**Kick-off: hydrogen-powered VTOL fixed-wing drone**

Survey and patrol firms want to map corridors from sites without a runway. Battery aircraft land too often for them. We will build an unmanned fixed-wing aircraft that takes off and lands vertically and cruises on hydrogen. Plan for 60 a year.

**Task**
- Payload 2.8 kg: a camera that looks straight down. It mounts by four M4 screws on a 100 mm circle, takes 44.4 V, trigger and data, and needs a clear view at least 60 mm across.
- Cruise at 22 m/s or more, for at least 2.5 hours on one filling.
- Take-off mass 25 kg at most, the limit of our customers' permits.

**What it must fit**
- The customers' hydrogen cylinder: 9 L, 300 bar, 180 mm diameter, 530 mm long, neck M18 x 1.5. They refill it through a coupling on the aircraft.
- Main supply 44.4 V nominal, to suit their chargers.
- Span at most 4 m. Taken apart, nothing may be longer than the 2.4 m load floor of a van.

**Loads and surroundings**
- Gusts of 3 g in cruise.
- Landings at a sink rate of 1.5 m/s on firm, uneven ground.
- Parking in full sun, with surfaces at 50 °C. Controls must stay free.

**Safety**
- Leaking hydrogen must not collect, or reach anything that switches current.
- A person must be able to stop all drives and shut off the gas without reaching past turning blades.

**Cost**
- Aim for 30,000 euros per aircraft, with no more than 5,000 for the airframe. Tooling must pay back at 60 a year.

Processes and suppliers are open. Please come back with a layout, its load cases and an honest list of what misses.

## Design

Stations: x runs forward from near the wing root's leading edge, y to the left tip. All sizes are in mm.

**What the aircraft has to survive**

1. **Design mass.** The budget is 22.2 kg without payload, 25.0 kg with it. The low-cost airframe of decision 8 is estimated 2.6 kg over, so I size everything at 27.6 kg, or 271 N.
   - Hover: 271 / 4 = 68 N per lift rotor. Peak is estimated at 127 N.
   - Gust: 3 x 271 / 2 = 406 N per wing half.
   - Landing: 27.6 x 1.5² / 2 = 31 J.

**Hovering and cruising are two different jobs**

2. **Four fixed lift rotors and one pusher.** Hover needs 271 N of thrust, cruise an estimated 23 N. Tilting rotors would save a motor, but need pivots and actuators that hold 127 N, and large blades would then cruise lightly loaded. The price is four stopped propellers in the airstream.

3. **Battery for hover, fuel cell for cruise.** Four 762 mm rotors need 4 x 68^1.5 / √(2 x 1.225 x 0.456) / 0.7 = 3.0 kW at the shafts, about 3.8 kW from the supply. Fuel cells for that would be three times the 2 kg, 1,200 W module chosen. A 10 Ah battery holds 444 Wh, about 7 minutes of hover, and recharges in cruise.

4. **Two booms and an H tail.** The booms at y ±590 carry rotors, fins and stabiliser, and leave the pod's tail free for the pusher. A single tail boom would run through the pusher's disc. The lift rotors hang below the booms, so their wash doesn't strike them.

5. **Span 3,500, area about 0.82 m².** At 25 m/s the lift coefficient is 271 / (383 x 0.82) = 0.86. At 22 m/s it would be 1.1, too near the stall, so 25 m/s is the cruise speed. A 3,000 span would raise induced drag by (3.5 / 3.0)² - 1 = 36%.

**A pod in three bays**

6. **Gas ahead, electrics in the middle, fuel cell behind.** The heavy cylinder balances the fuel cell, pusher and tail about the wing. The camera sits near the balance point, so removing it changes trim little. A varnished frame with sealed glands closes off the gas bay. Air enters at the chin and leaves by a 2 mm seam at the crown, beside a hydrogen sensor. The hose to the fuel cell has no joint in the electrical bay.

**Joints that come apart for the van**

7. **Tubes for the wings, bolts for the booms.** A one-piece wing would not fit the van. Each panel slides on two carbon tubes 108 apart, and a latch draws it home.
   - The 30 x 26 joiner has no sleeve round it at the root seam, y 140. The gust load acts near y 740: 406 x 600 / 1,155 mm³ = 211 MPa.
   - If a front rotor peaks while the rear one idles, the twist is 127 N x 0.475 m = 60 N m. The second tube takes it as 560 N.
   - Each boom has a 30 x 15 x 1 carbon spine: 127 x 422 / 665 mm³ = 81 MPa at the front bolt. Two M5 bolts pull aluminium yokes on the spine against washers, metal on metal, so plastic doesn't creep under the preload.

**A cheap skin over a carbon skeleton**

8. **Carbon only where it carries bending.** Laid-up carbon sandwich would be lighter, but its labour doesn't fit a 5,000 euro airframe. Injection tools wouldn't pay back at 60 a year.
   - **Polycarbonate skins, formed:** open halves with a mid-plane seam; pod and boom sections have 1.3° of draft. Both booms use the same two shells.
   - **Birch plywood, laser-cut:** flat frames, floors and ribs, mostly located by tabs or tubes.
   - **Nylon PA12, sintered:** fins, tips, doors and blocks with curved outsides and pockets.
   - **Control surfaces:** constant hollow polycarbonate profiles, sawn to length.
   - **Legs:** bent 6 mm aluminium 7075-T6, as springs.

**Turning things: needed against available**

9. The five propeller motors drive directly on their own ball bearings. Geared servos move the control surfaces through pushrods.

| Axis | Needed | Available |
|---|---|---|
| Lift rotor, hover | 750 W / 304 rad/s = 2.5 N m | 2.4 rated, 5 peak |
| Pusher, cruise | 23 x 25 / 0.7 / 733 rad/s = 1.1 N m | 1.6 rated |
| Aileron | 383 x 0.704 x 0.062² x 0.5 = 0.5 N m | 1.0 rated |
| Elevator half | 383 x 0.492 x 0.042² x 0.5 = 0.2 N m | 0.8 rated |

   Hover slightly exceeds the lift motors' rating. It lasts minutes, but the aircraft must come down to the permit's mass, which leaves 2.5 x 25.0 / 27.6 = 2.3 N m. Their temperature must be measured even then, and larger motors fitted if they overheat. The rudders are shorter than the elevators and use the same servo.

**Power, gas and the stop**

10. Battery current passes a contactor and fuse block, then 8 AWG leads to each wing. Plugs part the leads at the roots, booms and tail. The lift controllers sit in the booms' bellies with their fins outside, above the rotors. A 6 x 4 hose feeds the fuel cell, and the relief pipe ends outside the belly. The stop button is in the chin at x 835; the front discs end at x 756. It opens the contactor, stops the fuel cell and shuts the gas valve. A receiver on the avionics tray does the same on command from a hand-held transmitter.

**Bought:** motors, controllers, propellers, servos, carbon tubes, cylinder, regulator, fuel cell, converter, battery, contactor, radio stop, avionics, plugs, latches and fasteners.

**Making**
- Form, rout, drill and paint the skins.
- Laser-cut plywood, legs, gear plates, pusher mount, servo covers, window and foam baffle; bend and tap the legs.
- Sinter nylon pieces; paint the outside ones except the horns.
- Turn motor seats, yokes and pusher collar; slot and tap the yokes.
- Etch and populate the power board.
- Extrude and saw the control surfaces; slot the ailerons and elevators.

**Assembly and service**
1. Join the floors, webs and frames of the centre and tail bays outside the pod, then bond them into the tub.
2. Lay harness and hoses; bond on longerons, deck, sleeves and root fairings.
3. Fit legs, pusher, fuel cell, doors, battery and cylinder. Leak-test the gas line.
4. Bond saddle, yokes and trays on each boom spine; close the shells; add fin, controllers and motors.
5. Thread the ribs on each wing's tubes, hang the aileron, close the skins and bolt on the boom.
6. Push the joiners through the pod. Slide on one wing, then the stabiliser, then the other wing. Latch, bolt, fit the propellers and balance.

The battery and the camera each come out on a belly door. The front hatch gives access to cylinder and filler.

**Check against the brief**
- **Take-off mass 25 kg:** missed, at an estimated 27.6 kg, and 28.2 kg with the legs that landing needs, which raises the loads above by 2%. Within the permit no payload then remains: 25.0 - (28.2 - 2.8) = -0.4 kg. The cheap airframe causes this. Its skins weigh only about 3 m² x 1.3 kg/m² = 3.9 kg, so the whole airframe must lose 28.2 - 25.0 = 3.2 kg, and its cost be checked against the 5,000 euros.
- **Payload 2.8 kg:** all loads include it; mounts and door to be tested at 3 g. The permit limit above still applies.
- **Camera interface:** met; four M4 on 100, a 70 clear view where 60 is needed, 44.4 V, trigger and data.
- **Cruise speed:** designed for 25 m/s; to be tested.
- **Endurance:** to be tested. 185 g of hydrogen x 33.3 Wh/g x 0.5 / 1,040 W = 3.0 h. Recharging the battery shortens that, to 2.6 h if the cell gives its full 1,200 W throughout, so the recharge has to be budgeted against the 2.5 h.
- **Cylinder and 44.4 V supply:** met. Cradles and bay take 180 x 530; the regulator fits the M18 x 1.5 neck and carries the refilling coupling. The battery gives 12 x 3.7 = 44.4 V.
- **Span:** met, 3,500 of 4,000.
- **Van:** met. The longest item is a boom with fin, its blades lying along it: 2,079 of 2,400.
- **3 g gust:** to be tested; joiner at 211 MPa.
- **Landing:** missed on uneven ground. The legs are estimated to stay elastic up to 1.6 m/s if all four share the load evenly, but only to 1.6 / √2 = 1.1 m/s if two take it. They must store 2 x (1.5 / 1.6)² = 1.8 times the energy, which takes about 0.6 kg more aluminium, and then be drop-tested. Wider legs would meet the fuel cell's nuts and air duct at the rear, so their place there has to be worked out.
- **50 °C:** to be tested. Each elevator half grows about 1.0 over 30 K and has 2.1 of room at its ends.
- **Hydrogen separation:** missed behind the gas bay. The fuel cell's gas inlet lies ahead of its exhaust baffle, so a leak there can reach the electrical bay, and the pusher's controller sits in the exhaust. The sensor watches only the gas bay, where its own contact and the stop button rely on sealed cases. The fuel cell's bay must be sealed off from the electrical bay, vented at its crown and given a gas-shutting sensor, and the electrical bay's cooling worked out anew. Everything that switches in the gas and fuel cell bays, the fuel cell's own controller and fans included, must move out or be certified for hydrogen.
- **Stop:** to be tested. The button lies only 79 ahead of the front discs, so a hand-held radio stop does the same from a distance. Its two buttons must be held together for a second, and the receiver's contact stays closed when the link is lost, so neither a slip of the hand nor a lost link trips it in flight.
- **Cost:** not costed. Formed skins, flat plywood, shared boom shells and toolless nylon pieces serve the aim. Before release, quotes must show whether the aircraft keeps to 30,000 euros and its airframe to 5,000, and whether the forming moulds and extrusion dies pay back at 60 a year.

**Weak spots**
- The pusher's tip can pass 39 above the ground, less as the legs flex, so near the ground it must stay stopped, with its blades level. On the autopilot's command its controller holds it so, by an angle sensor in the motor. That hold is to be tested before flight.
- The lift blades turn about 200 above it, so tall grass is out.
- The tail's first mode is estimated near 7 Hz; a ground vibration test comes before flight.

The model that follows doesn't have the lighter airframe, the stronger legs or the changes to the gas, electrical and fuel cell bays called for above. I won't release it until they are in and its mass fits the permit.

design.py (build123d, millimetres) builds the pieces and their assembly, and ends with product, the parts list, where each made piece names the folder of its shop programs. Its other words: bodies: what moves as one, the first standing still; joins: how the copies of a body hold; joints: a tree, each at 0 in the pose drawn; loops: pins that close a linkage; cables: drawn only; order: each copy with the way it comes from, and how far; show: about six seconds of the product at work; carries: the load of its use; yearly: how many are made in a year; spec: the ratings, loads, sizes and flows of such a product; drives: what moves each axis; tools: tool points with their payload; balances: it walks, flies, swims or balances. Part 1 of 5:

FILE: design.py
"""Hydrogen VTOL fixed-wing drone: pod, wing, two booms, H tail, four lift rotors and a pusher.

Stations x run forward from the wing root, y runs to the left wing tip, z up.
Pod, wing, boom and stabiliser pieces take their heights from the axis of their own group.
"""
from bisect import bisect
from functools import cache
from math import acos, atan, copysign, cos, degrees, hypot, pi, radians, sin, sqrt, tan
from typing import NamedTuple

from build123d import *


SIDES = (1, -1)  # left, right
BOND, PASTE = 0.1, 0.2  # bond lines: on a tooled face, and on a thin skin's free inner face
SHELL_BOND = 0.18  # bond line between two half shells
TAPE, POD_TAPE, SEAM_TAPE = 0.3, 25, 12  # glass tape, bonded across the inside of each seam
RIM_EASE = 1.2  # frames stand further off the pod's seam, where the tape lies and a formed wall is thickest
LEAD_IN = 0.5
MOULD_DRAFT = 1.3
PLY, FRAME_PLY = 3, 6
TAB = 30  # width of the tabs that locate floors and webs in the frames
ROUTER_R = 3.1  # inside corners of routed openings
PILOT = 1.7  # for the 2.2 tapping screws
CLEAR = {2: 2.2, 3: 3.4, 4: 4.5, 5: 5.5}  # clearance holes
INSERT_LENGTH = {3: 6, 4: 8}  # heat-set inserts, in holes of d + 1

# ---- Pod
POD_Z = 268
POD_TAIL, POD_NOSE = -655, 915
POD_WALL, POD_PITCH = 1.2, 40  # the pitch of the lofted sections
POD_ROOM = (POD_TAIL - 1, POD_NOSE - 1.3 * POD_WALL)
POD_TAPE_X = (-610, 850)
DECK_FULLNESS, TUB_FULLNESS = 2.7, 2.6  # 2 would be an ellipse
POD_ROWS = (  # station, half width, depth below the axis, height above it
    (-680, 51, 52, 48), (-600, 66, 63, 68), (-500, 85, 73, 89), (-380, 106, 82, 110), (-250, 122, 88, 128), (-100, 132, 92, 145), (60, 139, 94, 158),
    (250, 143, 94, 163), (450, 140, 90, 155), (600, 127, 81, 136), (720, 105, 68, 108), (820, 73, 50, 73), (880, 43, 31, 42), (POD_NOSE, 0, 0, 0))


class Hatch(NamedTuple):
    rear: float
    front: float
    sill: tuple  # its height at the rear and at the front
    slant: tuple  # of the rear corners: the y at which it starts, and how far forward it runs
    screw_x: float
    screw_y: float
    lug: tuple  # stations between which the arch with the screws' inserts lies
    vent: float  # width of its rear seam


SEAM, HATCH_CORNER = 0.8, 9
FRONT_HATCH = Hatch(138, 775, (104, 68), (80, 42), 153, 65, (138, 162), 2)
REAR_HATCH = Hatch(-608, -298, (29, 57), (30, 41), -595, 27, (-626, -585), SEAM)
LUG_DEPTH, VENT_DEPTH = 10, 5  # the gas bay breathes out at its crown, over the front lug and through the seam
TONGUE_WIDTH, TONGUE_LAP, TONGUE_REACH, TONGUE_THICK = 30, 25, 9, 2.5  # hooks each hatch under the deck

# Frames, floors and all that stands on them
NOSE_FRAME_X, FRONT_FRAME_X, REAR_FRAME_X, TAIL_FRAME_X = FRONT_HATCH.front, FRONT_HATCH.rear - PLY / 2, -300, -535
CRADLE_X = (500, 300)
BAY = (REAR_FRAME_X + FRAME_PLY / 2, FRONT_FRAME_X - PLY / 2)  # the centre bay, under the wing
GEAR_FLOOR_Z, FLOOR_Z, TRAY_Z, SHELF_Z = -79, -62, 96, 0  # undersides
GEAR_FLOOR_Y, WEB_Y, TRAY_REAR = 68, 80, -260
BEAM_TOP, BEAM_TAB = -33, (-66, 20)  # two beams stand on the gear floor; underside and height of their tabs
WEB_TAB_Z, HORN_TOP = (-20, 55), 7  # a horn of each side web reaches aft over the rear gear plate
REAR_FLOOR_TAB_Y = 42
LONGERON_WIDTH = 14
SERVICE_Y, SERVICE_Z, SERVICE_D = 100, -5, 16  # way for hose and leads along each side
HOSE_D, LEAD_D = 6, 3
GLAND_D, GLAND_BORE, GLAND_FLATS, GLAND_HIGH, GLAND_NUT = 12, 7, 15, 21, (18, 5)  # M12 x 1.5; its locknut's flats and height
HOSE_GLAND = (-SERVICE_Y, -3)  # y and z in the front frame
LEAD_GLANDS = {"sensors": (SERVICE_Y, -3), "solenoid": (112, -30), "stop": (-112, -30)}
BUTTON_X, BUTTON_D = 835, 16  # the stop, in the chin, ahead of the rotors
CHIN_X, CHIN_Y, CHIN_SLOT = 800, 22, (24, 7)  # air enters the gas bay through two slots
INLET_X, INLET_SIZE, DUCT_WALL = -422, (92, 64), 1.6
DUCT_GAP = 6  # under the fuel cell; its fans draw the centre bay's air in here
OUTLET_X, OUTLET_SIZE = -585, (88, 68)
BAFFLE_X, BAFFLE_THICK, BAFFLE_SQUEEZE = -488, 8, 0.4
PORT_X, PORT_D, WINDOW, WINDOW_Z = -140, 70, 2, -85  # the camera looks down through it
PAYLOAD_KG, PAYLOAD_PLATE, PAYLOAD_HOLES = 2.8, (140, 116), (116, 92)
DOOR, DOOR_CORNER, DOOR_WALL, DOOR_RIM_Z = (196, 128), 12, 1.6, -76  # in the belly
DOOR_SCREWS, DOOR_GRIP = (172, PAYLOAD_HOLES[1]), 12
PAYLOAD_SOCKET_X = -52
BUFFER = 10  # rubber mounts 10 x 10, M4 studs

# ---- Legs
LEG_X = (412, -342)
LEG_TOP = (POD_Z + GEAR_FLOOR_Z, POD_Z + FLOOR_Z)
LEG_THICK, LEG_BEND, LEG_SLOPE = 6, 36, 57
GEAR_PLATE, GEAR_PLATE_WIDTH = 8, 32
LEG_INNER, LEG_END, FOOT_Y = 12, (215, 9), 220
LEG_WIDTH, ANKLE_WIDTH, FOOT_D = 38, 28, 36
SHOE_SOLE, SHOE_DEPTH, SHOE_WALL = 5, 12, 1.6
LEG_SCREW_Y, SUNK_HEAD = (21, 52), 11.2  # ISO 10642 M5
PAD_D, PAD = 30, 3

# ---- Hydrogen and power
CYLINDER_D, CYLINDER_LENGTH, CYLINDER_X, CYLINDER_Z = 180, 530, 166, 37  # 9 L; station of its rear end
NECK, NECK_THREAD = (32, 22), 18  # diameter and length; M18 x 1.5
REGULATOR_X, REGULATOR_D, REGULATOR_LENGTH = CYLINDER_X + CYLINDER_LENGTH, 47, 46
NECK_FRAME_X, NECK_SEAT_D = REGULATOR_X - NECK[1] / 2 - 0.5, 42
RELIEF_AT, RELIEF_D = (12, 0, -38), 8  # port of the regulator; its hose ends outside the belly
SNIFFER_Z, SNIFFER_SIZE, SNIFFER_GLAND = 132, (24, 16), 10  # hydrogen sensor, high on the front frame
CRADLE_PAD = 3
CYLINDER_STRAP_X, STRAP_WIDTH, STRAP, STRAP_Z = (465, 335), 25, 1.2, -58
CELL_X, CELL_SIZE, CELL_FEET = -413, (184, 140, 122), (198, 52)
CELL_Z = FLOOR_Z + FRAME_PLY + BUFFER
CELL_CORNERS = (6, 32)  # radii along its lower and upper edges
FEED_D, FEED_Y, FEED_PITCH = 4, 77, 10  # the pusher's two supply leads, beside the fuel cell
THROTTLE_Z = CELL_Z + CELL_SIZE[2] + 7  # the pusher's signal lead, over it
BATTERY_X, BATTERY_Z, BATTERY_SIZE, BATTERY_PLAY = 49, -83, (148, 104, 86), 1.5  # it stands on a door of its own in the belly
BATTERY_DOOR, BATTERY_SCREWS = (160, 156), (132, 136)
MAIN_PLUG_X, MAIN_PLUG_Y = 104, 43  # on the battery's top; it mates as the door closes
POWER_SHELF_Z, POWER_SHELF_Y, POWER_SHELF_REAR, POWER_TAB_X = 16, 29, -56, (-25, 95)
POWER_Y, POWER_SCREWS = 51, 40  # contactor and fuse block stand in line behind the main socket
CONTACTOR_X, CONTACTOR_SIZE, FUSES_X, FUSES_SIZE = 51, (54, 40, 30), -21, (70, 44, 32)
CONVERTER_X, CONVERTER_SIZE, CONVERTER_HOLES, DRIVER_D = -268, (48, 120, 40), (34, 80), 9
ESC_SIZE, PUSHER_ESC_X, PUSHER_ESC_Z = (70, 32, 14), -565, -22
BOARD_X, BOARD_Y, BOARD_SIZE, BOARD_HOLES, BOARD_THICK, STANDOFF = 52, -15, (84, 136), (76, 128), 1.6, 10
BOARD_CORNER, BOARD_PIN_PITCH, BUS_VOLTS = 3, 3, 44.4
BOARD_Z = TRAY_Z - STANDOFF - BOARD_THICK  # it hangs face down under the tray, over the battery's door
BOARD_PLUGS = {"ailerons": (-36, 47), "elevators": (-36, 23), "rudders": (-36, -1), "avionics": (-36, -25), "gas": (-36, -48),
               "supply": (36, 50), "payload": (36, 2), "stop": (36, -34)}
AUTOPILOT_X, AUTOPILOT_SIZE, RADIO_X, RADIO_SIZE = -42, (45, 95, 31), -150, (62, 44, 15)
RECEIVER_X, RECEIVER_SIZE = -38, (44, 30, 14)  # of the radio stop, on top of the tray
GNSS_X, AIRSPEED_X = 836, 792
PITOT_Z, PITOT_D, PITOT_X, MAST_D, MAST_X = 70, 6, (838, 940), 14, (802, 864)
PITOT_CAP, STREAMER = 20, (28, 138)

# ---- Wing
WING_Z = 330
HALF_SPAN = 1750
ROOT_Y, TIP_Y = 140, 1503  # a panel's skins run between these
WING_ROWS = ((125, 6, -293, 46), (TIP_Y, -54, -241, 22))  # y, leading edge, trailing edge, thickness
WING_CAMBER = 0.03
TRAILING_EDGE = 1.2
SKIN = 1
TIP_ROWS = (  # y, leading edge, trailing edge, thickness, rise
    (*WING_ROWS[1], 0), (1580, -58, -238, 20, 0), (1640, -70, -236, 18, 2), (1685, -94, -235, 14, 10), (1720, -132, -235, 9, 21), (HALF_SPAN, -200, -237, 3, 33))
TIP_SPIGOT, PRINT_WALL = 15, 1


class Tube(NamedTuple):
    x: float
    z: float
    d: float
    bore: float
    end: float  # y of its outer end


class Plug(NamedTuple):
    size: tuple  # its pins lie along the longer side
    socket: float  # length of the socket's body
    plug: float
    pin: float
    pitch: float


# Spars, ribs and plugs
MAIN_JOINER, MAIN_SLEEVE = Tube(-100, 7.5, 30, 26, 440), Tube(-100, 7.5, 34, 30.1, 560)
POD_SLEEVE = MAIN_SLEEVE._replace(d=32, end=ROOT_Y)
REAR_JOINER, REAR_SLEEVE = Tube(-208, 6.5, 16, 13, 304), Tube(-208, 6.5, 18, 16.1, 307)
SLEEVE_PLUG = 2.5  # set against the joiner in the jig, with 0.5 of end play
SPAR_ROWS = ((MAIN_JOINER.end + 0.5, MAIN_JOINER.d), (640, MAIN_JOINER.d), (TIP_Y + 4, 10))  # y, diameter; its butt is bonded in the main sleeve
SPAR_WALL = 1.5
RIB_Y = dict(zip("ABCDEFGHI", (220, 300, 390, 480, 715, 840, 960, 1110, 1300)))
TAPE_CHORD, RIB_NOSE = 0.02, 0.03  # shares of the chord: the leading edge's tape ends, and the ribs begin
LOOM_X, LOOM_Z, LOOM_SLOT = -151, 7, (52, 17)  # the cables' way through the ribs
SERVO_LOOM_X = -171
POWER_PLUG_X, SIGNAL_PLUG_X, SIGNAL_PLUG_D, PLUG_Z = -135, -182, 12, 5  # two 7 mm contacts; round 12-pin plug
SOCKET_LENGTH, PLUG_LENGTH, PLUG_PINS = 22, 15, 8
WING_PLUG, MAIN_PLUG = Plug((13, 26), SOCKET_LENGTH, PLUG_LENGTH, 7, 13), Plug((16, 30), 36, 12, 10, 15)
ROOT_HOLES = ((POD_SLEEVE.x, POD_SLEEVE.z, 33), (REAR_SLEEVE.x, REAR_SLEEVE.z, 19), (POWER_PLUG_X, PLUG_Z, 30), (SIGNAL_PLUG_X, PLUG_Z, 14))
ROOT_RIB, ROOT_BOSS = 8, 48
LATCH_X, LATCH_Z, LATCH_WELL = -155, 20, (20, 125, 183)  # the well's width, inner and outer y
HOOK_Y, LATCH_REACH, LATCH_SCREWS, CATCH_SCREWS = 137, 13.2, (6.5, 17), (6, 4.25)  # toggle latch 40 x 15 and its catch plate
BOOM_BOLT_X, BOLT_WELL = (-47, -205), 11
BOLT_WASHER, WASHER_Z = (5.3, 15, 2), 5  # DIN 7349; each bolt draws it onto the boss of the boom's yoke, metal on metal
HARDPOINT_WIDTH, HARDPOINT_RIB = 50, 4
BOOM_PLUG_X, BOOM_PLUG, BOOM_PLUG_Z = -143, (18, 38, 16), -2.4  # fixed in the hardpoint; it mates as the boom goes up
AILERON_Y, AILERON_Z, AILERON_HORN_Y = (795, 1499), 4.6, 812
AILERON_BLOCK_Y, AILERON_BLOCK_FRONT = (762, 826), -133

# ---- Booms and lift rotors
BOOM_Y, BOOM_Z = 590, 292
BOOM_TAIL, BOOM_NOSE = -995, 482
BOOM_WALL, BOOM_FULLNESS, BOOM_CORNER = 1.2, 2.6, 4.1  # the inside corners of its routed openings
BOOM_ROWS = (  # station, half width, bottom, top
    (-1040, 21, -23, 22), (-945, 21, -23, 22), (-850, 23, -25, 23), (-740, 25, -27, 24), (-610, 27, -36, 25), (-512, 28, -45, 25), (-430, 28, -36, 26), (-345, 27, -22, 29), (-265, 26, -15, 39),
    (-150, 25, -13, 45), (-30, 25, -13, 41), (60, 27, -14, 35), (200, 31, -20, 30), (300, 38, -30, 23), (375, 44, -38, 15), (430, 37, -41, 2), (465, 22, -37, -12), (BOOM_NOSE, 0, -27, -27))
ROTOR_X = (375, -512)
PEDESTAL_D, PEDESTAL_Z, PEDESTAL_SKIRT, PEDESTAL_DOME = 82, -54, 7, 35  # its mouth's height, its round part, the dome above
PEDESTAL_BLEND = 3
SEAT_FLANGE, SEAT_SPIGOT, SEAT_WALL, SEAT_BORE = 2.5, 5.5, 2, 20
LIFT_BOLT_CIRCLE, ACCESS_D, LEAD_HOLE_R, LEAD_HOLE_D = 32, 8, 29.5, 10
BUSH_BORE = 8.4  # snap bushes guard the motors' leads
LIFT_MOTOR_D, LIFT_MOTOR_HEIGHT, LIFT_STATOR = 80, 26, (74, 13)
LIFT_PROP_D, LIFT_PITCH, LIFT_HUB, PROP_BOLT_CIRCLE, PROP_CLAMP = 762, 254, 8, 20, 3  # 30 x 10 inch
ROTOR_HANDS = (-1, 1, 1, -1)  # front left, rear left, front right, rear right; 1 turns anticlockwise from above
MOTOR_PILOT = 2  # a motor's base reaches so far into its seat or collar
# Spine, saddle, yokes, controllers and formers
SPINE_X, SPINE_SIZE, SPINE_WALL, SPINE_Z = (-945, 312), (15, 30), 1, 4.5  # rectangular carbon tube, between the motors' screws
SPINE_TOP = SPINE_Z + SPINE_SIZE[1] / 2 + BOND
SADDLE_X, SADDLE_WALL, BULKHEAD = (-290, 10), 1.2, 2.5
YOKE_D, YOKE_BRIDGE, YOKE_PRONG, YOKE_BOSS, YOKE_PLAY, YOKE_THREAD = 25, 5, 16, 10.2, 0.3, 13
YOKE_HIGH = WING_Z + WASHER_Z - BOOM_Z - SPINE_TOP
CHANNEL_Y, CHANNEL_Z = 17.2, 10.5  # the leads' ways through the saddle
BOOM_ESC_X, BOOM_ESC_Z, BOOM_ESC_TILT = (280, -390), -24, (6.5, 9)  # in the belly, over the rotors' discs, with their fins outside
LIFT_ESC, ESC_FLANGE, ESC_SCREWS, ESC_WINDOW = (68, 28, 8), (88, 32, 2), 79, 97
FORMER_X = (150, -570, -760, -915)
BOOM_TAPES = ((12, 440, 1), (-950, -292, 1), (-334, 224, -1), (-950, -562, -1))  # first and last station, top or bottom
BLADE_STRAP_X = ((82, -720), (180, -720))  # left boom, right boom
# radius, chord, thickness, share of the full twist
LIFT_BLADE = ((12, 28, 7, 0), (45, 36, 6.5, 0.35), (90, 60, 7, 0.85), (140, 66, 6, 1), (220, 54, 4.5, 1), (300, 40, 3.2, 1), (365, 26, 2.2, 1), (LIFT_PROP_D / 2, 20, 1.6, 1))

# ---- Tail
FIN_ROWS = (  # z, leading edge, trailing edge, thickness
    (-104, -1140, -1267, 4), (-98, -1112, -1266, 9), (-85, -1083, -1262, 13), (-57, -1048, -1253, 18), (-27, -1020, -1245, 22), (0, -1006, -1242, 24), (26, -1017, -1247, 24),
    (103, -1068, -1275, 22), (160, -1109, -1295, 19), (198, -1139, -1309, 16), (221, -1168, -1317, 12), (231, -1195, -1321, 8), (236, -1222, -1323, 5))
FIN_CONE = ((0, 1), (26, 0.96), (52, 0.85), (78, 0.65), (104, 0.35))  # the boom runs out into the fin: distance aft, share of its section
FIN_SPIGOT = 40
RUDDER_Z, RUDDER_HORN_Z, RUDDER_GAP = (22, 209), 92, 1.8
STAB_Z, STAB_Y = 376, 575
STAB_LEAD, STAB_TRAIL, STAB_THICK = -1072, -1212, 17
STAB_BOLT_X, STAB_BOLT_SEAT = (-1114, -1172), 4
STAB_SPAR = Tube(-1098, 0, 10, 8, STAB_Y + 12)  # its ends lead the stabiliser into the fins
TAIL_PLUG_D, TAIL_PLUG_LENGTH = 9, 12  # each elevator's plug mates after them
STAB_RIB_Y, STAB_BLOCK_Y, STAB_LOOM_X = 235, 462, -1140
ELEVATOR_Y, ELEVATOR_HORN_Y = (2, 495), 472
ELEVATOR_GROWTH = 1  # each half is cut so much shorter: in the sun PC grows, and the carbon spar doesn't


# ---- Control surfaces and their servos
class Surface(NamedTuple):
    chord: float  # hinge to trailing edge
    nose: float  # radius about the hinge
    wire: float  # hinge rod
    droop: float  # of the trailing edge below the hinge
    shroud: float  # the fixed skin ends so far ahead of the hinge
    cover: float  # depth of the servo's cover below the hinge


AILERON = Surface(62, 8.5, 5, AILERON_Z, 5.6, 14.5)
TAIL_SURFACE = Surface(42, 4.8, 3, 0, 4.6, 10)
PROFILE_WALL, HINGE_PLAY = 0.9, 0.25
LUG_WALL, LUG_PLAY = 2, 1  # two lugs carry the rod of each aileron and elevator
SERVO_LEAD_D = 9  # passes a servo's plug
SERVO_SIZE, SERVO_AHEAD, SERVO_ARM, SERVO_NOSE = (30, 30, 10), 33, 14, 8  # thin wing servo; its shaft ahead of the hinge, and from the case's end
SERVO_LUG, SERVO_SUNK = 18, 5.2  # lug holes from the case's middle; the shaft's depth behind the cover
LINK_EYE, LEVER = 4.2, 2.5  # widths of a pushrod's eye and of the arm or horn beside it
COVER, COVER_THICK, COVER_PITCH = 46, 1, 38
SERVO_MIDDLE = (SERVO_AHEAD - SERVO_NOSE + SERVO_SIZE[0] / 2, 6 + SERVO_SIZE[1] / 2)
COVER_MIDDLE = (SERVO_MIDDLE[0], 17)

# ---- Pusher
FIREWALL_X, FIREWALL_STEP, FIREWALL_SPIGOT, FIREWALL_PLATE = -672, 3, 12, 9
MOUNT_CIRCLE, MOUNT_THICK, PUSHER_BOLT_CIRCLE, PUSHER_LEAD_R = 82, 5, 30, 23.5
COLLAR_D, COLLAR_LENGTH, COLLAR_CHAMFER = 62, 34, 0.5
COLLAR_BORE, COLLAR_SPIGOT, MOUNT_BORE = 16, (19.8, 3), 20
PUSHER_MOTOR_D, PUSHER_MOTOR_HEIGHT, PUSHER_STATOR, PUSHER_SHAFT = 68, 37, (61, 22), 8
PUSHER_D, PUSHER_PITCH, PUSHER_HUB, PUSHER_ANGLE = 457, 305, 18, 0  # 18 x 12 inch, parked level
SPINNER_D, SPINNER_LENGTH, BACKPLATE, SHAFT_STUD = 56, 83, 7, 38
PUSHER_BLADE = ((10, 26, 14, 0), (40, 28, 11, 0.5), (80, 38, 7.5, 0.9), (130, 39, 5.5, 1), (180, 30, 3.8, 1), (215, 20, 2.5, 1), (PUSHER_D / 2, 12, 1.6, 1))


# ================================================================ Outer forms

LOW = (Align.CENTER, Align.CENTER, Align.MIN)
HIGH = (Align.CENTER, Align.CENTER, Align.MAX)
UNDER = Plane((0, 0, 0), x_dir=(1, 0, 0), z_dir=(0, 0, -1))


def aim(point, way):
    """A place at the point, with its z along the way."""
    return Plane(point, z_dir=way).location


def slab(x, y, z):
    """A block between the limits given for each axis."""
    return Solid.make_box(*(max(span) - min(span) for span in (x, y, z)), Plane([min(span) for span in (x, y, z)]))


def rod(d, start, end):
    way = Vector(end) - Vector(start)
    return Solid.make_cylinder(d / 2, way.length, Plane(start, z_dir=way))


def spanwise(d, x, z, first, last):
    return rod(d, (x, first, z), (x, last, z))


def about(middle, size):
    return middle - size / 2, middle + size / 2


def corners(size, x=0, y=0):
    return [(x + a * size[0] / 2, y + b * size[1] / 2) for a in SIDES for b in SIDES]


def bolt_circle(d, count=4, start=45):
    return [(d / 2 * cos(a := radians(start + 360 * k / count)), d / 2 * sin(a)) for k in range(count)]


def blend(rows, station, scale=float):
    """The row at any station, on smooth curves that pass through the given rows and never overshoot them."""
    marks = [scale(row[0]) for row in rows]
    k = min(max(bisect(marks, scale(station)) - 1, 0), len(rows) - 2)
    step = marks[k + 1] - marks[k]
    t = (scale(station) - marks[k]) / step

    def slope(i, column):
        spans = min(max(i - 1, 0), len(rows) - 2), min(i, len(rows) - 2)
        p, q = ((rows[j + 1][column] - rows[j][column]) / (marks[j + 1] - marks[j]) for j in spans)
        return 2 * p * q / (p + q) if p * q > 0 else 0

    return [(1 + 2 * t) * (1 - t) ** 2 * rows[k][c] + t * (1 - t) ** 2 * step * slope(k, c)
            + t * t * (3 - 2 * t) * rows[k + 1][c] + t * t * (t - 1) * step * slope(k + 1, c) for c in range(1, len(rows[0]))]


def toward(tip):
    """A scale of stations that closes in on a round tip."""
    return lambda x: -sqrt(max(tip - x, 0))


def stations(first, last, tip, pitch, nose=150):
    """Stations a pitch apart, and closer toward the tip."""
    a, b = (sqrt((tip - x) * (tip - x + 2 * nose)) for x in (first, last))
    count = max(round((a - b) / pitch), 4)
    return [tip + nose - hypot(nose, a + (b - a) * k / count) for k in range(count + 1)]


# A half body has an arch at each station: its two ends on the parting plane, its height, its fullness.
@cache
def deck_arch(x):
    wide, _, high = blend(POD_ROWS, x, toward(POD_NOSE))
    return -wide, wide, high, DECK_FULLNESS


@cache
def tub_arch(x):
    wide, deep, _ = blend(POD_ROWS, x, toward(POD_NOSE))
    return -wide, wide, deep, TUB_FULLNESS


@cache
def boom_arch(x):
    wide, bottom, top = blend(BOOM_ROWS, x, toward(BOOM_NOSE))
    return bottom, top, wide, BOOM_FULLNESS


def arch_point(arch, x, turn):
    start, end, high, fullness = arch(x)
    radius = (abs(cos(turn)) ** fullness + abs(sin(turn)) ** fullness) ** (-1 / fullness)
    rise = high * radius * sin(turn)
    return Vector(x, (start + end) / 2 + ((end - start) / 2 - rise * tan(radians(MOULD_DRAFT))) * radius * cos(turn), rise)


def arch_normal(arch, x, turn):
    around = arch_point(arch, x, turn + 0.001) - arch_point(arch, x, turn - 0.001)
    return around.cross(arch_point(arch, x + 0.02, turn) - arch_point(arch, x - 0.02, turn)).normalized()


def skin_point(arch, x, turn, inset=0):
    """A point of the section at x that lies inset under the outer face."""
    if not inset:
        return arch_point(arch, x, turn)
    normal = arch_normal(arch, x, turn)
    across = Vector(0, normal.Y, normal.Z)
    return arch_point(arch, x, turn) - across * (inset / across.dot(across))


def turn_where(test):
    """The turn between rim and crown at which test() comes true."""
    low, high = 0, pi / 2
    for _ in range(20):
        low, high = (low, (low + high) / 2) if test((low + high) / 2) else ((low + high) / 2, high)
    return low


def half_width(arch, x, level, inset=0):
    return skin_point(arch, x, turn_where(lambda t: skin_point(arch, x, t, inset).Z > level), inset).Y


def arch_line(arch, x, inset=0, below=0, count=20):
    points = [skin_point(arch, x, pi * k / count, inset) for k in range(count + 1)]
    ways = [(skin_point(arch, x, t + 0.001, inset) - skin_point(arch, x, t - 0.001, inset)) * (pi / count / 0.002) for t in (0, pi)]
    for k, way in zip((0, -1), ways):
        points[k] -= way * ((points[k].Z + below) / way.Z)
    return Edge.make_spline(points, ways, parameters=list(range(count + 1)), scale=False)


PARTING = {deck_arch: Plane.XY, tub_arch: UNDER, boom_arch: Plane.XZ}


@cache
def half_body(arch, first, last, inset=0, below=0):
    """Lofted half of the pod or a boom between two stations. A room reaches below the parting, so that it cuts clean."""
    tip, pitch = (BOOM_NOSE, 24) if arch is boom_arch else (POD_NOSE, POD_PITCH)
    lines = [PARTING[arch] * arch_line(arch, x, inset, below) for x in stations(first, last, tip, pitch)]
    return Solid.make_loft([Wire([line, Edge.make_line(line @ 1, line @ 0)]) for line in lines])


def pod_ring(x, inset=0, ease=0):
    """The pod's whole section at x, drawn in by ease at the seam."""
    upper, lower = (PARTING[arch] * arch_line(arch, x, inset) for arch in (deck_arch, tub_arch))
    rim = [(upper @ end + lower @ (1 - end)) / 2 for end in (0, 1)]

    def eased(points):
        return [p - Vector(0, copysign(ease, p.Y) * max(1 - 2 * p.Z / points[12].Z, 0)) for p in points]

    return Wire([Edge.make_spline(eased([a, *(line @ (k / 24) for k in range(1, 24)), b])) for line, (a, b) in ((upper, rim), (lower, rim[::-1]))])


def boom_ring(x, inset=0, share=1, aft=0):
    """A boom's whole section at x, shrunk about its middle and moved aft."""
    middle = sum(boom_arch(x)[:2]) / 2
    half = [skin_point(boom_arch, x, pi * k / 16, inset) for k in range(17)]
    points = [(p.Z, p.Y) for p in half] + [(-p.Z, p.Y) for p in half[-2:0:-1]]
    return Wire([Edge.make_spline([Vector(x - aft, y * share, middle + (z - middle) * share) for y, z in points], periodic=True)])


def frame_blank(ring, arch, x, thick, *insets):
    """A flat frame's outline in XY: the room inside the skin at its smaller face."""
    face = min(about(x, thick), key=lambda s: (arch(s)[1] - arch(s)[0]) * arch(s)[2])
    return Plane.YZ.offset(face).to_local_coords(Face(ring(face, *insets)))


def rim_points(arch, x, inset, reach, end=1):
    """Three points on a skin, from its rim to so far from the parting."""
    turns = [turn_where(lambda t: skin_point(arch, x, t, inset).Z > reach * k / 2) for k in range(3)]
    return [skin_point(arch, x, turn if end > 0 else pi - turn, inset) for turn in turns]


def seam_tape(across, marks, ends, wall):
    """Tape along a seam, laid through those stations and cut at its ends; across(x, inset) gives its points from edge to edge."""
    with BuildPart() as tape:
        add(Solid.make_loft([Wire.make_polygon(across(x, wall + PASTE) + across(x, wall + PASTE + TAPE)[::-1]) for x in marks]))
        add(slab(ends, (-200, 200), (-200, 200)), mode=Mode.INTERSECT)
    return tape.part


def foil_half(lead, trail, thick, camber, side, inset=0, aft=1, count=16):
    """The upper (1) or lower (-1) line of a four-digit aerofoil in XY, from its nose to aft of the chord."""
    chord = lead - trail

    def point(q):
        s = q * q
        mean = camber * chord * (1 - ((s - 0.4) / (0.4 if s < 0.4 else 0.6)) ** 2)
        half = 5 * thick * (0.2969 * q - 0.126 * s - 0.3516 * s ** 2 + 0.2843 * s ** 3 - 0.1036 * s ** 4) + s * TRAILING_EDGE / 2
        return Vector(lead - s * chord, mean + side * half)

    def sunk(q):
        way = (point(q + 0.0001) - point(q - 0.0001)).normalized()
        return point(q) + Vector(-way.Y, way.X) * (side * inset)

    marks = [sqrt(aft) * k / count for k in range(count + 1)]
    ways = [(sunk(q + 0.001) - sunk(q - 0.001)) * (marks[1] / 0.002) for q in (0, marks[-1])]
    return Edge.make_spline([sunk(q) for q in marks], ways, parameters=list(range(count + 1)), scale=False)


def foil(lead, trail, thick, camber=0, inset=0, aft=1):
    upper, lower = (foil_half(lead, trail, thick, camber, side, inset, aft) for side in SIDES)
    return Wire([upper, Edge.make_line(upper @ 1, lower @ 1), lower])


def wing_row(y):
    """Leading edge, trailing edge, thickness and camber at y."""
    return (*blend(WING_ROWS, y), WING_CAMBER)


def stab_row(y):
    return STAB_LEAD, STAB_TRAIL, STAB_THICK, 0


def foil_height(row, x, y, side, inset=0):
    """Height of a panel's upper or lower face over its chord plane."""
    return foil_half(*row(y), side, inset).find_intersection_points(Axis((x, 0, 0), (0, 1, 0)))[0].Y


def across_span(y, z=0):
    return Plane((0, y, z), x_dir=(1, 0, 0), z_dir=(0, -1, 0))


def panel(row, first, last, inset=0, aft=1):
    """A length of wing or stabiliser."""
    return Solid.make_loft([across_span(y) * foil(*row(y), inset, aft) for y in (first, last)], ruled=True)


def half_panel(row, first, last, side, inset=0):
    """The part of a panel above or below its chord plane; its room reaches past that plane."""
    wires = []
    for y in (first, last):
        line = foil_half(*row(y), side, inset)
        nose, tail = line @ 0, line @ 1
        points = [tail, (tail.X, -2 * side), (nose.X, -2 * side), nose] if inset else [tail, (tail.X, 0), nose]
        wires.append(across_span(y) * Wire([line, *Wire.make_polygon(points, close=False).edges()]))
    return Solid.extrude(Face(wires[0]), (0, last - first, 0)) if row is stab_row else Solid.make_loft(wires, ruled=True)


def nose_tape(row, first, last):
    """Inside the leading edge of a wing or the stabiliser."""
    wires = []
    for y in (first, last):
        outer, inner = ([foil_half(*row(y), side, SKIN + PASTE + depth, TAPE_CHORD, 6) for side in SIDES] for depth in (0, TAPE))
        wires.append(across_span(y) * Wire([*outer, *inner, *(Edge.make_line(a @ 1, b @ 1) for a, b in zip(outer, inner))]))
    with BuildPart() as tape:
        add(Solid.make_loft(wires, ruled=True))
    return tape.part


def rib_nose(row, y):
    """Station at which a rib ends, clear of that tape."""
    lead, trail, *_ = row(y)
    return lead - RIB_NOSE * (lead - trail)


def even_stations(rows, first, last, count):
    """Stations at even steps along the leading edge: a loft through uneven sections bulges."""
    step = (last - first) / 400
    leads = [blend(rows, first + step * k)[0] for k in range(401)]
    run = [0]
    for a, b in zip(leads, leads[1:]):
        run.append(run[-1] + hypot(step, (b - a) / 2))
    spots = [(bisect(run, s := run[-1] * k / (count - 1)) - 1, s) for k in range(1, count - 1)]
    return [first, *(first + step * (i + (s - run[i]) / (run[i + 1] - run[i])) for i, s in spots), last]


def tip_body(first, last, inset=0, aft=1):
    sections = [(y, *blend(TIP_ROWS, y)) for y in even_stations(TIP_ROWS, first, last, 22)]
    return Solid.make_loft([across_span(y, rise) * foil(lead, trail, thick, WING_CAMBER, inset, aft) for y, lead, trail, thick, rise in sections])


def fin_body(first, last, inset=0, aft=1):
    return Solid.make_loft([Plane.XY.offset(z) * foil(*blend(FIN_ROWS, z), 0, inset, aft) for z in even_stations(FIN_ROWS, first, last, 36)])


def pedestal(x, inset=0, past=0):
    """The round swelling under the boom that carries a lift motor."""
    radius = PEDESTAL_D / 2 - inset
    with BuildPart() as dome:
        with BuildSketch(Plane.YZ.offset(x)):
            with Locations((0, PEDESTAL_Z + PEDESTAL_SKIRT)):
                Ellipse(radius, PEDESTAL_DOME - inset)
                Rectangle(PEDESTAL_D, PEDESTAL_D, align=Align.MIN, mode=Mode.INTERSECT)
                Rectangle(radius, PEDESTAL_SKIRT + past, align=(Align.MIN, Align.MAX))
        revolve(axis=Axis((x, 0, 0), (0, 0, 1)))
    return dome.part


def blade(rows, pitch, hand):
    """One propeller blade along x. It thrusts toward +z when it turns about +z (hand 1) or -z (hand -1)."""
    wires = []
    for k in range(20):
        r = rows[0][0] + (rows[-1][0] - rows[0][0]) * k / 19
        chord, thick, share = blend(rows, r)
        twist = share * atan(pitch / (2 * pi * r))
        lying = Plane((r, 0, 0), x_dir=(0, hand * cos(twist), sin(twist)), z_dir=(hand, 0, 0))
        wires.append(lying * foil(0.45 * chord, -0.55 * chord, thick, 0.02))
    return Solid.make_loft(wires)


# ================================================================ Pod

@cache
def pod_skin(arch):
    """Deck or tub as it leaves the mould, before it is trimmed."""
    with BuildPart() as skin:
        add(half_body(arch, POD_TAIL, POD_NOSE - 0.1))
        split(bisect_by=PARTING[arch].offset(SHELL_BOND / 2), keep=Keep.TOP)
        add(half_body(arch, *POD_ROOM, POD_WALL, 0.3), mode=Mode.SUBTRACT)
    return skin.part


def sill_plane(hatch):
    """A hatch's own axes: its rim lies in this plane, and its ends stand square to it."""
    along = Vector(hatch.front - hatch.rear, 0, hatch.sill[1] - hatch.sill[0])
    return Plane((hatch.rear, 0, hatch.sill[0]), x_dir=along, z_dir=(-along.Z, 0, along.X))


def hatch_length(hatch):
    return hypot(hatch.front - hatch.rear, hatch.sill[1] - hatch.sill[0])


def sill_line(hatch, first, last, inward=0):
    """In a hatch's axes, the left edge of its opening."""
    marks = [first + (last - first) * k / 16 for k in range(17)]
    points = [sill_plane(hatch).from_local_coords((x, 0, -SEAM)) for x in marks]
    return [(x, half_width(deck_arch, point.X, point.Z) - inward) for x, point in zip(marks, points)]


def on_deck(hatch, x, y):
    """In the pod's plan, where a point of a hatch's plan meets the deck."""
    plane = sill_plane(hatch)
    foot = plane.from_local_coords((x, y, 0))
    top = arch_point(deck_arch, foot.X, turn_where(lambda t: arch_point(deck_arch, foot.X, t).Y < abs(y)))
    return foot.X + (top.Z - foot.Z) * plane.z_dir.X / plane.z_dir.Z, y


def hatch_tip(hatch):
    """Station of the middle of its front edge."""
    return on_deck(hatch, hatch_length(hatch), 0)[0]


def hatch_plan(hatch, gap=0):
    """A hatch's outline in its own axes."""
    left = sill_line(hatch, hatch.slant[1] - 1.4 * gap, hatch_length(hatch) + gap, -0.4 * gap)
    right, start, rear = [(x, -y) for x, y in left], hatch.slant[0] + 0.4 * gap, -hatch.vent if gap else 0
    with BuildSketch() as plan:
        with BuildLine():
            Spline(left)
            Line(left[-1], right[-1])
            Spline(right)
            Polyline(right[0], (rear, -start), (rear, start), left[0])
        make_face()
        fillet(plan.vertices(), HATCH_CORNER)
    return plan.sketch


def hatch_opening(hatch):
    """In the pod's plan."""
    runs = [[on_deck(hatch, point.X, point.Y) for point in edge.positions([k / 12 for k in range(13)])] for edge in hatch_plan(hatch, SEAM).edges()]
    with BuildSketch() as opening:
        with BuildLine():
            for points in runs:
                Spline(points)
        make_face()
    return opening.sketch


HOSE_HOLE = (PITOT_X[0] - 26, PITOT_X[0] + 6)  # the two pitot hoses enter the deck under the mast


def make_pod_deck():
    with BuildPart() as deck:
        add(pod_skin(deck_arch))
        for hatch in (FRONT_HATCH, REAR_HATCH):
            extrude(hatch_opening(hatch), 200, dir=(0, 0, 1), mode=Mode.SUBTRACT)
        add([spanwise(d, x, z + WING_Z - POD_Z, -ROOT_Y, ROOT_Y) for x, z, d in ROOT_HOLES], mode=Mode.SUBTRACT)
        add(rod(PITOT_D, *[(x, 0, PITOT_Z) for x in HOSE_HOLE]), mode=Mode.SUBTRACT)
    return deck.part


def make_left_pod_tape():
    def across(x, inset):
        deck, tub = (rim_points(arch, x, inset, POD_TAPE / 2) for arch in (deck_arch, tub_arch))
        return [*deck[::-1], *[Vector(x, p.Y, -p.Z) for p in tub[1:]]]

    return seam_tape(across, stations(*POD_ROOM, POD_NOSE, POD_PITCH)[:-2], POD_TAPE_X, POD_WALL)


def make_right_pod_tape():
    return right(make_left_pod_tape())


def door_outline(x, size, grow=0):
    with BuildSketch() as outline:
        with Locations((x, 0)):
            RectangleRounded(*(side + 2 * grow for side in size), DOOR_CORNER + grow)
    return outline.sketch


def tub_openings():
    """Slots for the legs; air inlets and outlet, the two doors, and holes for the relief hose and the converter's screws"""
    with BuildSketch() as openings:
        for x, top in zip(LEG_X, LEG_TOP):
            edges = about(x, LEG_WIDTH)
            inner = min(half_width(tub_arch, s, POD_Z - top + LEG_THICK + 0.6, POD_WALL) for s in edges) - 1
            outer = max(half_width(tub_arch, s, POD_Z - top - 0.6) for s in edges)
            with Locations(*[(x, side * (inner + outer) / 2) for side in SIDES]):
                RectangleRounded(LEG_WIDTH + 3, outer - inner + 2, ROUTER_R)
        with Locations((INLET_X, 0)):
            RectangleRounded(*INLET_SIZE, 8)
        with Locations((OUTLET_X, 0)):
            RectangleRounded(*OUTLET_SIZE, 16)
        add([door_outline(PORT_X, DOOR, SEAM), door_outline(BATTERY_X, BATTERY_DOOR, SEAM)])
        with Locations(*[(CHIN_X, side * CHIN_Y) for side in SIDES]):
            RectangleRounded(*CHIN_SLOT, ROUTER_R)
        with Locations(*corners(CONVERTER_HOLES, CONVERTER_X), (REGULATOR_X + RELIEF_AT[0], 0)):
            Circle(DRIVER_D / 2)
    return openings.sketch


def button_seat():
    """Where the stop button's flange bears on the chin, and which way it faces."""
    return [UNDER.from_local_coords(each(tub_arch, BUTTON_X, pi / 2)) for each in (arch_point, arch_normal)]


def make_pod_tub():
    with BuildPart() as tub:
        add(pod_skin(tub_arch))
        extrude(tub_openings(), 200, dir=(0, 0, -1), mode=Mode.SUBTRACT)
        with Locations(aim(*button_seat())):
            Hole(BUTTON_D / 2, 5)
    return tub.part


@cache
def hatch_screws(hatch):
    """Where a hatch's two screws bear on it, and which way they face."""
    turn = turn_where(lambda t: arch_point(deck_arch, hatch.screw_x, t).Y < hatch.screw_y)
    return [(arch_point(deck_arch, hatch.screw_x, t), arch_normal(deck_arch, hatch.screw_x, t)) for t in (turn, pi - turn)]


def hatch_form(hatch, inset=0):
    """In its own axes: what a hatch's mould holds, or the room under it."""
    with BuildPart() as form:
        add(sill_plane(hatch).to_local_coords(half_body(deck_arch, hatch.rear - 10, hatch.front + 10, inset)))
        add(slab((-inset, hatch_length(hatch) + inset), (-200, 200), (-inset, 200)), mode=Mode.INTERSECT)
    return form.part


def hatch_shell(hatch):
    """A hatch as it leaves the mould."""
    with BuildPart() as shell:
        add(hatch_form(hatch))
        add(hatch_form(hatch, POD_WALL), mode=Mode.SUBTRACT)
        split(bisect_by=Plane.XY.offset(BOND), keep=Keep.TOP)
    return shell.part


def hatch_corners(hatch):
    """In its plan, what is trimmed off a hatch's corners."""
    (rear, rear_y), (front, front_y) = sill_line(hatch, hatch.slant[1], hatch_length(hatch))[::16]
    with BuildSketch() as waste:
        for side in SIDES:
            for x, y in (((-16, rear + 10), (hatch.slant[0] - 10, rear_y + 20)), ((front - 15, front + 19), (front_y - 15, front_y + 23))):
                with Locations((sum(x) / 2, side * sum(y) / 2)):
                    Rectangle(x[1] - x[0], y[1] - y[0])
        add(hatch_plan(hatch), mode=Mode.SUBTRACT)
    return waste.sketch


def hatch_holes(hatch):
    """In its own axes: where each screw's hole starts and ends."""
    return [[sill_plane(hatch).to_local_coords(point + way * reach) for reach in (2, -5)] for point, way in hatch_screws(hatch)]


def hatch_cover(hatch):
    with BuildPart() as cover:
        add(hatch_shell(hatch))
        extrude(hatch_corners(hatch), 200, dir=(0, 0, 1), mode=Mode.SUBTRACT)
        add([rod(CLEAR[3], *ends) for ends in hatch_holes(hatch)], mode=Mode.SUBTRACT)
    return cover.part


def deck_lining(first, last, depth, width, gap=SHELL_BOND):
    """A strip that lies against the inside of the deck or a hatch."""
    with BuildPart() as lining:
        add(half_body(deck_arch, first, last, POD_WALL + gap))
        add(half_body(deck_arch, first - 1, last + 1, POD_WALL + depth, 0.3), mode=Mode.SUBTRACT)
        add(slab((first - 2, last + 2), about(0, width), (1, 200)), mode=Mode.INTERSECT)
    return lining.part


def hatch_lug(hatch, gap):
    with BuildPart() as lug:
        add(deck_lining(*hatch.lug, LUG_DEPTH, 2 * hatch.screw_y + 18, gap))
        add([rod(4, point, point - way * (POD_WALL + LUG_DEPTH + 3)) for point, way in hatch_screws(hatch)], mode=Mode.SUBTRACT)
    return lug.part


def hatch_tongue(hatch):
    return deck_lining(hatch_tip(hatch) - TONGUE_LAP, hatch_tip(hatch) + TONGUE_REACH, TONGUE_THICK, TONGUE_WIDTH)


def make_front_hatch():
    return hatch_cover(FRONT_HATCH)


def make_rear_hatch():
    return hatch_cover(REAR_HATCH)


def make_front_hatch_lug():
    """Bonded to the front frame; it leaves room for the hatch's wall, which varies. Between its screws it dips under the vent."""
    (first, last), between = FRONT_HATCH.lug, 2 * FRONT_HATCH.screw_y - 20
    with BuildPart() as lug:
        add(hatch_lug(FRONT_HATCH, 0.25))
        add(deck_lining(first - 1, last + 1, VENT_DEPTH, between, -1), mode=Mode.SUBTRACT)
    return lug.part


def make_rear_hatch_lug():
    return hatch_lug(REAR_HATCH, SHELL_BOND)


def make_front_hatch_tongue():
    return hatch_tongue(FRONT_HATCH)


def make_rear_hatch_tongue():
    return hatch_tongue(REAR_HATCH)


# Frames lie flat: X across the pod, Y up.
def pod_frame(x, thick=FRAME_PLY):
    return frame_blank(pod_ring, deck_arch, x, thick, POD_WALL + BOND, RIM_EASE)


def mortise(y, z, wide, high, thick=FRAME_PLY):
    """The slot for a tab whose middle is at y and whose underside is at z."""
    wide, high = (max(size, 0.7 * thick) for size in (wide, high))  # the narrowest slot that the laser cuts
    return Face(Wire.make_rect(wide + 2 * BOND, high + 2 * BOND, Plane((y, z + high / 2, 0))))


HORN_Z = FLOOR_Z + FRAME_PLY + GEAR_PLATE


def web_mortises(z, high, thick=FRAME_PLY):
    return [mortise(side * (WEB_Y - PLY / 2), z, PLY, high, thick) for side in SIDES]


def tongue_notch(x):
    return mortise(0, deck_arch(x)[2] - 12, TONGUE_WIDTH + 4, 20)


def make_nose_frame():
    with BuildPart() as frame:
        with BuildSketch():
            add(pod_frame(NOSE_FRAME_X))
            add([tongue_notch(NOSE_FRAME_X), mortise(0, SHELF_Z, 2 * TAB, PLY)], mode=Mode.SUBTRACT)
            with Locations((0, 38)):
                RectangleRounded(112, 50, 24, mode=Mode.SUBTRACT)
            with Locations((0, -26)):
                SlotOverall(104, 28, mode=Mode.SUBTRACT)
        extrude(amount=FRAME_PLY)
    return frame.part


def half_frame(x, seat):
    """A frame that ends under the longerons, with a seat of that diameter on the cylinder's axis."""
    top = sill_plane(FRONT_HATCH).offset(-FRAME_PLY).intersect(Axis((x + FRAME_PLY / 2, 0, 0), (0, 0, 1))).Z
    with BuildSketch() as outline:
        add(pod_frame(x))
        with Locations((0, top)):
            Rectangle(400, 200, align=(Align.CENTER, Align.MIN), mode=Mode.SUBTRACT)
        with Locations((0, CYLINDER_Z)):
            Circle(seat / 2, mode=Mode.SUBTRACT)
            Rectangle(seat, 100, align=(Align.CENTER, Align.MIN), mode=Mode.SUBTRACT)
    return outline.sketch


def cradle(x):
    with BuildPart() as frame:
        with BuildSketch():
            add(half_frame(x, CYLINDER_D + 2 * CRADLE_PAD))
            add(mortise(0, GEAR_FLOOR_Z, 2 * TAB, FRAME_PLY), mode=Mode.SUBTRACT)
            add([mortise(side * (GEAR_FLOOR_Y - FRAME_PLY / 2), BEAM_TAB[0], FRAME_PLY, BEAM_TAB[1]) for side in SIDES], mode=Mode.SUBTRACT)
            with Locations(*[(side * SERVICE_Y, SERVICE_Z) for side in SIDES]):
                Circle(SERVICE_D / 2, mode=Mode.SUBTRACT)
            with Locations(*[(side * 97, -40) for side in SIDES]):
                Circle(17, mode=Mode.SUBTRACT)
            with Locations(*[(side * 115, 42) for side in SIDES]):
                SlotOverall(60, 18, rotation=90, mode=Mode.SUBTRACT)
        extrude(amount=FRAME_PLY)
    return frame.part


def make_front_cradle():
    return cradle(CRADLE_X[0])


def make_rear_cradle():
    return cradle(CRADLE_X[1])


def make_neck_frame():
    """Stops the cylinder along its axis."""
    with BuildPart() as frame:
        with BuildSketch():
            add(half_frame(NECK_FRAME_X, NECK_SEAT_D + 2 * BOND))
            with Locations(*[(side * 76, 14) for side in SIDES]):
                SlotOverall(76, 42, rotation=90, mode=Mode.SUBTRACT)
            with Locations((0, -38)):
                SlotOverall(96, 34, mode=Mode.SUBTRACT)
        extrude(amount=FRAME_PLY)
    return frame.part


def make_neck_seat():
    """Fills the neck between the cylinder's shoulder and the regulator; its groove sits on the neck frame."""
    with BuildPart() as seat:
        Cylinder(NECK_SEAT_D / 2 + 5, NECK[1])
        chamfer(seat.edges().filter_by(GeomType.CIRCLE), 2)
        Cylinder(NECK_SEAT_D, FRAME_PLY + 2 * BOND, mode=Mode.SUBTRACT)
        Cylinder(NECK_SEAT_D / 2, NECK[1])
        Hole(NECK[0] / 2 + 1)
        split(bisect_by=Plane.XZ, keep=Keep.TOP)
        chamfer(seat.edges().filter_by(Axis.X).filter_by(lambda edge: abs(edge.center().Z) > NECK[1] / 2 - BOND), 2 * LEAD_IN)
    return seat.part


def make_front_frame():
    """Varnished and sealed all round, it parts the gas bay from the battery and all that switches."""
    with BuildPart() as frame:
        with BuildSketch():
            add(pod_frame(FRONT_FRAME_X, PLY))
            add([*[slot for z in WEB_TAB_Z for slot in web_mortises(z - TAB / 2, TAB, PLY)], mortise(0, FLOOR_Z, 2 * TAB, PLY, PLY)], mode=Mode.SUBTRACT)
            add(mortise(POWER_Y, POWER_SHELF_Z, TAB, FRAME_PLY), mode=Mode.SUBTRACT)
            for d, spots in ((GLAND_D, [HOSE_GLAND, *LEAD_GLANDS.values()]), (SNIFFER_GLAND, [(0, SNIFFER_Z)])):
                with Locations(*spots):
                    Circle(d / 2 + BOND, mode=Mode.SUBTRACT)
        extrude(amount=PLY)
    return frame.part


def make_rear_frame():
    with BuildPart() as frame:
        with BuildSketch():
            add(pod_frame(REAR_FRAME_X))
            add([*web_mortises(HORN_Z, HORN_TOP - HORN_Z), *web_mortises(WEB_TAB_Z[1] - TAB / 2, TAB)], mode=Mode.SUBTRACT)
            add([tongue_notch(REAR_FRAME_X), mortise(0, FLOOR_Z, TAB, PLY)], mode=Mode.SUBTRACT)
            add([mortise(side * REAR_FLOOR_TAB_Y, FLOOR_Z, TAB, FRAME_PLY) for side in SIDES], mode=Mode.SUBTRACT)
            with Locations((0, 24)):
                RectangleRounded(134, 136, 22, mode=Mode.SUBTRACT)
            with Locations(*[(side * (SERVICE_Y - 4), SERVICE_Z) for side in SIDES]):
                Circle(SERVICE_D / 2, mode=Mode.SUBTRACT)
        extrude(amount=FRAME_PLY)
    return frame.part

def make_tail_frame():
    with BuildPart() as frame:
        with BuildSketch():
            add(pod_frame(TAIL_FRAME_X))
            with Locations((0, 6)):
                Rectangle(300, 200, align=(Align.CENTER, Align.MIN), mode=Mode.SUBTRACT)
            add([mortise(0, FLOOR_Z, TAB, FRAME_PLY), mortise(0, PUSHER_ESC_Z - ESC_SIZE[2] / 2, *ESC_SIZE[1:])], mode=Mode.SUBTRACT)
            with Locations(*[(side * 44, PUSHER_ESC_Z) for side in SIDES]):  # cooling air passes aft
                Circle(18, mode=Mode.SUBTRACT)
        extrude(amount=FRAME_PLY)
    return frame.part


def leg_screws(x):
    return [(x, side * y) for side in SIDES for y in LEG_SCREW_Y]


def make_gear_floor():
    length = CRADLE_X[0] - CRADLE_X[1]
    with BuildPart() as floor:
        with BuildSketch():
            with Locations((sum(CRADLE_X) / 2, 0)):
                Rectangle(length - FRAME_PLY, 2 * GEAR_FLOOR_Y)
                Rectangle(length + FRAME_PLY, 2 * TAB)
            for cradle_x, leg_x in zip(CRADLE_X, about(LEG_X[0], -LEG_WIDTH)):
                with Locations(((cradle_x + leg_x) / 2, 0)):
                    RectangleRounded(abs(cradle_x - leg_x) - 22, 2 * GEAR_FLOOR_Y - 32, 14, mode=Mode.SUBTRACT)
            with Locations(*leg_screws(LEG_X[0])):
                Circle(CLEAR[5] / 2, mode=Mode.SUBTRACT)
        extrude(amount=FRAME_PLY)
    return floor.part


def make_gear_beam():
    """Carries the front legs' load to the cradles. The cylinder's straps pass through it, above the floor. X is the station, Y the height."""
    length, middle, bottom = CRADLE_X[0] - CRADLE_X[1], sum(CRADLE_X) / 2, GEAR_FLOOR_Z + FRAME_PLY
    with BuildPart() as beam:
        with BuildSketch():
            for z, long, high in ((bottom, length - FRAME_PLY, BEAM_TOP - bottom), (BEAM_TAB[0], length + FRAME_PLY, BEAM_TAB[1])):
                with Locations((middle, z)):
                    Rectangle(long, high, align=(Align.CENTER, Align.MIN))
            add(mortise(LEG_X[0], bottom, GEAR_PLATE_WIDTH, GEAR_PLATE), mode=Mode.SUBTRACT)
            with Locations(*[(x, STRAP_Z) for x in CYLINDER_STRAP_X]):
                RectangleRounded(STRAP_WIDTH + 4, 6, 2, align=(Align.CENTER, Align.MAX), mode=Mode.SUBTRACT)
        extrude(amount=FRAME_PLY)
    return beam.part


def make_rear_floor():
    front, rear = REAR_FRAME_X - FRAME_PLY / 2, TAIL_FRAME_X + FRAME_PLY / 2
    left = [(x, half_width(tub_arch, x, -FLOOR_Z, POD_WALL + 1.5)) for x in (front, CELL_X, rear)]
    with BuildPart() as floor:
        with BuildSketch():
            Polygon(*left, *[(x, -y) for x, y in left[::-1]], align=None)
            with Locations((TAIL_FRAME_X, 0), *[(REAR_FRAME_X, side * REAR_FLOOR_TAB_Y) for side in SIDES]):
                Rectangle(FRAME_PLY, TAB)
            with Locations((INLET_X, 0)):
                RectangleRounded(*(size + 2 * DUCT_WALL + 2 * BOND for size in INLET_SIZE), 8 + DUCT_WALL, mode=Mode.SUBTRACT)
            with Locations(*leg_screws(LEG_X[1])):
                Circle(CLEAR[5] / 2, mode=Mode.SUBTRACT)
            with Locations(*corners(CELL_FEET, CELL_X)):
                Circle(CLEAR[4] / 2, mode=Mode.SUBTRACT)
        extrude(amount=FRAME_PLY)
    return floor.part


def make_bay_floor():
    with BuildPart() as floor:
        with BuildSketch():
            with Locations((sum(BAY) / 2, 0)):
                Rectangle(BAY[1] - BAY[0], 2 * WEB_Y)
            for x, thick, wide in ((REAR_FRAME_X, FRAME_PLY, TAB), (FRONT_FRAME_X, PLY, 2 * TAB)):
                with Locations((x, 0)):
                    Rectangle(thick, wide)
            with Locations((BATTERY_X, 0)):
                RectangleRounded(BATTERY_SIZE[0] + 6, BATTERY_SIZE[1] + 10, 6, mode=Mode.SUBTRACT)
            with Locations((PORT_X, 0)):
                RectangleRounded(*(size + 6 for size in PAYLOAD_PLATE), 15, mode=Mode.SUBTRACT)
            with Locations((PAYLOAD_SOCKET_X, 0)):
                Circle(SIGNAL_PLUG_D / 2 + BOND, mode=Mode.SUBTRACT)
            with Locations(*corners(DOOR_SCREWS, PORT_X), *corners(BATTERY_SCREWS, BATTERY_X), *corners(CONVERTER_HOLES, CONVERTER_X)):
                Circle(CLEAR[4] / 2, mode=Mode.SUBTRACT)
        extrude(amount=PLY)
    return floor.part


def power_screws(x=0, y=0):
    return [(end, y) for end in about(x, POWER_SCREWS)]


def make_power_shelf():
    """Over the battery; it carries the main socket, the contactor and the fuse block."""
    with BuildPart() as shelf:
        with BuildSketch():
            with Locations((POWER_SHELF_REAR, POWER_SHELF_Y)):
                Rectangle(BAY[1] - POWER_SHELF_REAR, WEB_Y - PLY - POWER_SHELF_Y, align=Align.MIN)
            with Locations((FRONT_FRAME_X, POWER_Y)):
                Rectangle(PLY, TAB)
            with Locations(*[(x, WEB_Y - PLY / 2) for x in POWER_TAB_X]):
                Rectangle(TAB, PLY)
            add(mortise(MAIN_PLUG_X, MAIN_PLUG_Y - MAIN_PLUG.size[0] / 2, *MAIN_PLUG.size[::-1]), mode=Mode.SUBTRACT)
            with Locations(*power_screws(CONTACTOR_X, POWER_Y), *power_screws(FUSES_X, POWER_Y)):
                Circle(CLEAR[4] / 2, mode=Mode.SUBTRACT)
        extrude(amount=FRAME_PLY)
    return shelf.part


def make_side_web():
    """Carries the pod on the two wing sleeves. X is the station, Y the height."""
    bottom, lift, horn = FLOOR_Z + PLY, WING_Z - POD_Z, LEG_X[1] - GEAR_PLATE_WIDTH / 2
    with BuildPart() as web:
        with BuildSketch():
            with Locations((sum(BAY) / 2, (bottom + TRAY_Z) / 2)):
                Rectangle(BAY[1] - BAY[0], TRAY_Z - bottom)
            with Locations(*[(FRONT_FRAME_X, z) for z in WEB_TAB_Z]):
                Rectangle(PLY, TAB)
            with Locations((REAR_FRAME_X, WEB_TAB_Z[1])):
                Rectangle(FRAME_PLY, TAB)
            Polygon((BAY[0], HORN_Z), (BAY[0], HORN_TOP), (BAY[0] - 10, HORN_TOP), (horn, HORN_Z + 18), (horn, HORN_Z), align=None)
            add([mortise(x, POWER_SHELF_Z, TAB, FRAME_PLY) for x in POWER_TAB_X], mode=Mode.SUBTRACT)
            for sleeve in (POD_SLEEVE, REAR_SLEEVE):
                with Locations((sleeve.x, sleeve.z + lift)):
                    Circle(sleeve.d / 2 + BOND, mode=Mode.SUBTRACT)
            with Locations((SIGNAL_PLUG_X + 4, PLUG_Z + lift)):
                Circle(9, mode=Mode.SUBTRACT)
            for x, z, high in ((-215, -4, 64), (-120, -4, 64), (-22, -20, 44), (76, -20, 44)):
                with Locations((x, z)):
                    RectangleRounded(72, high, 20, mode=Mode.SUBTRACT)
            for x, z, long, high in ((70, 64, 100, 26), (FUSES_X, 39, 70, 20)):  # ways for the leads
                with Locations((x, z)):
                    SlotOverall(long, high, mode=Mode.SUBTRACT)
        extrude(amount=PLY)
    return web.part


BOARD_SCREWS = corners(BOARD_HOLES[::-1], BOARD_X, BOARD_Y)


def make_avionics_tray():
    with BuildPart() as tray:
        with BuildSketch():
            with Locations(((TRAY_REAR + BAY[1]) / 2, 0)):
                Rectangle(BAY[1] - TRAY_REAR, 2 * WEB_Y)
            with Locations((BOARD_X, BOARD_Y)):  # air reaches the board's back
                RectangleRounded(BOARD_HOLES[1] - 10, BOARD_HOLES[0] - 6, 16, mode=Mode.SUBTRACT)
            with Locations(*[(x, side * 50) for x in (-208, -112) for side in SIDES], (76, 52)):
                SlotOverall(84, 30, mode=Mode.SUBTRACT)
            with Locations(*BOARD_SCREWS):
                Circle(CLEAR[3] / 2, mode=Mode.SUBTRACT)
        extrude(amount=PLY)
    return tray.part


def make_nose_shelf():
    rear = NOSE_FRAME_X + FRAME_PLY / 2
    with BuildPart() as shelf:
        with BuildSketch():
            Polygon((rear, -55), (GNSS_X + 32, -28), (GNSS_X + 32, 28), (rear, 55), align=None)
            with Locations((NOSE_FRAME_X, 0)):
                Rectangle(FRAME_PLY, 2 * TAB)
        extrude(amount=PLY)
    return shelf.part


def make_longeron():
    """The front hatch's rim lies on it."""
    rear, front, along = FRONT_FRAME_X + PLY / 2 - FRONT_HATCH.rear, NOSE_FRAME_X - FRAME_PLY / 2 - FRONT_HATCH.rear, sill_plane(FRONT_HATCH).x_dir
    ends = (rear - FRAME_PLY * along.Z) / along.X, front / along.X
    outer, inner = (sill_line(FRONT_HATCH, *ends, inward) for inward in (BOND, LONGERON_WIDTH))
    with BuildPart() as longeron:
        with BuildSketch():
            with BuildLine():
                Spline(outer)
                Line(outer[-1], inner[-1])
                Spline(inner)
                Line(inner[0], outer[0])
            make_face()
            with Locations(outer[0]):  # clear of the opening's corners
                Rectangle(2 * FRONT_HATCH.slant[1], 6, mode=Mode.SUBTRACT)
            with Locations(outer[-1]):
                Rectangle(HATCH_CORNER, HATCH_CORNER, rotation=45, mode=Mode.SUBTRACT)
        extrude(amount=FRAME_PLY, dir=(0, 0, 1))
    return longeron.part
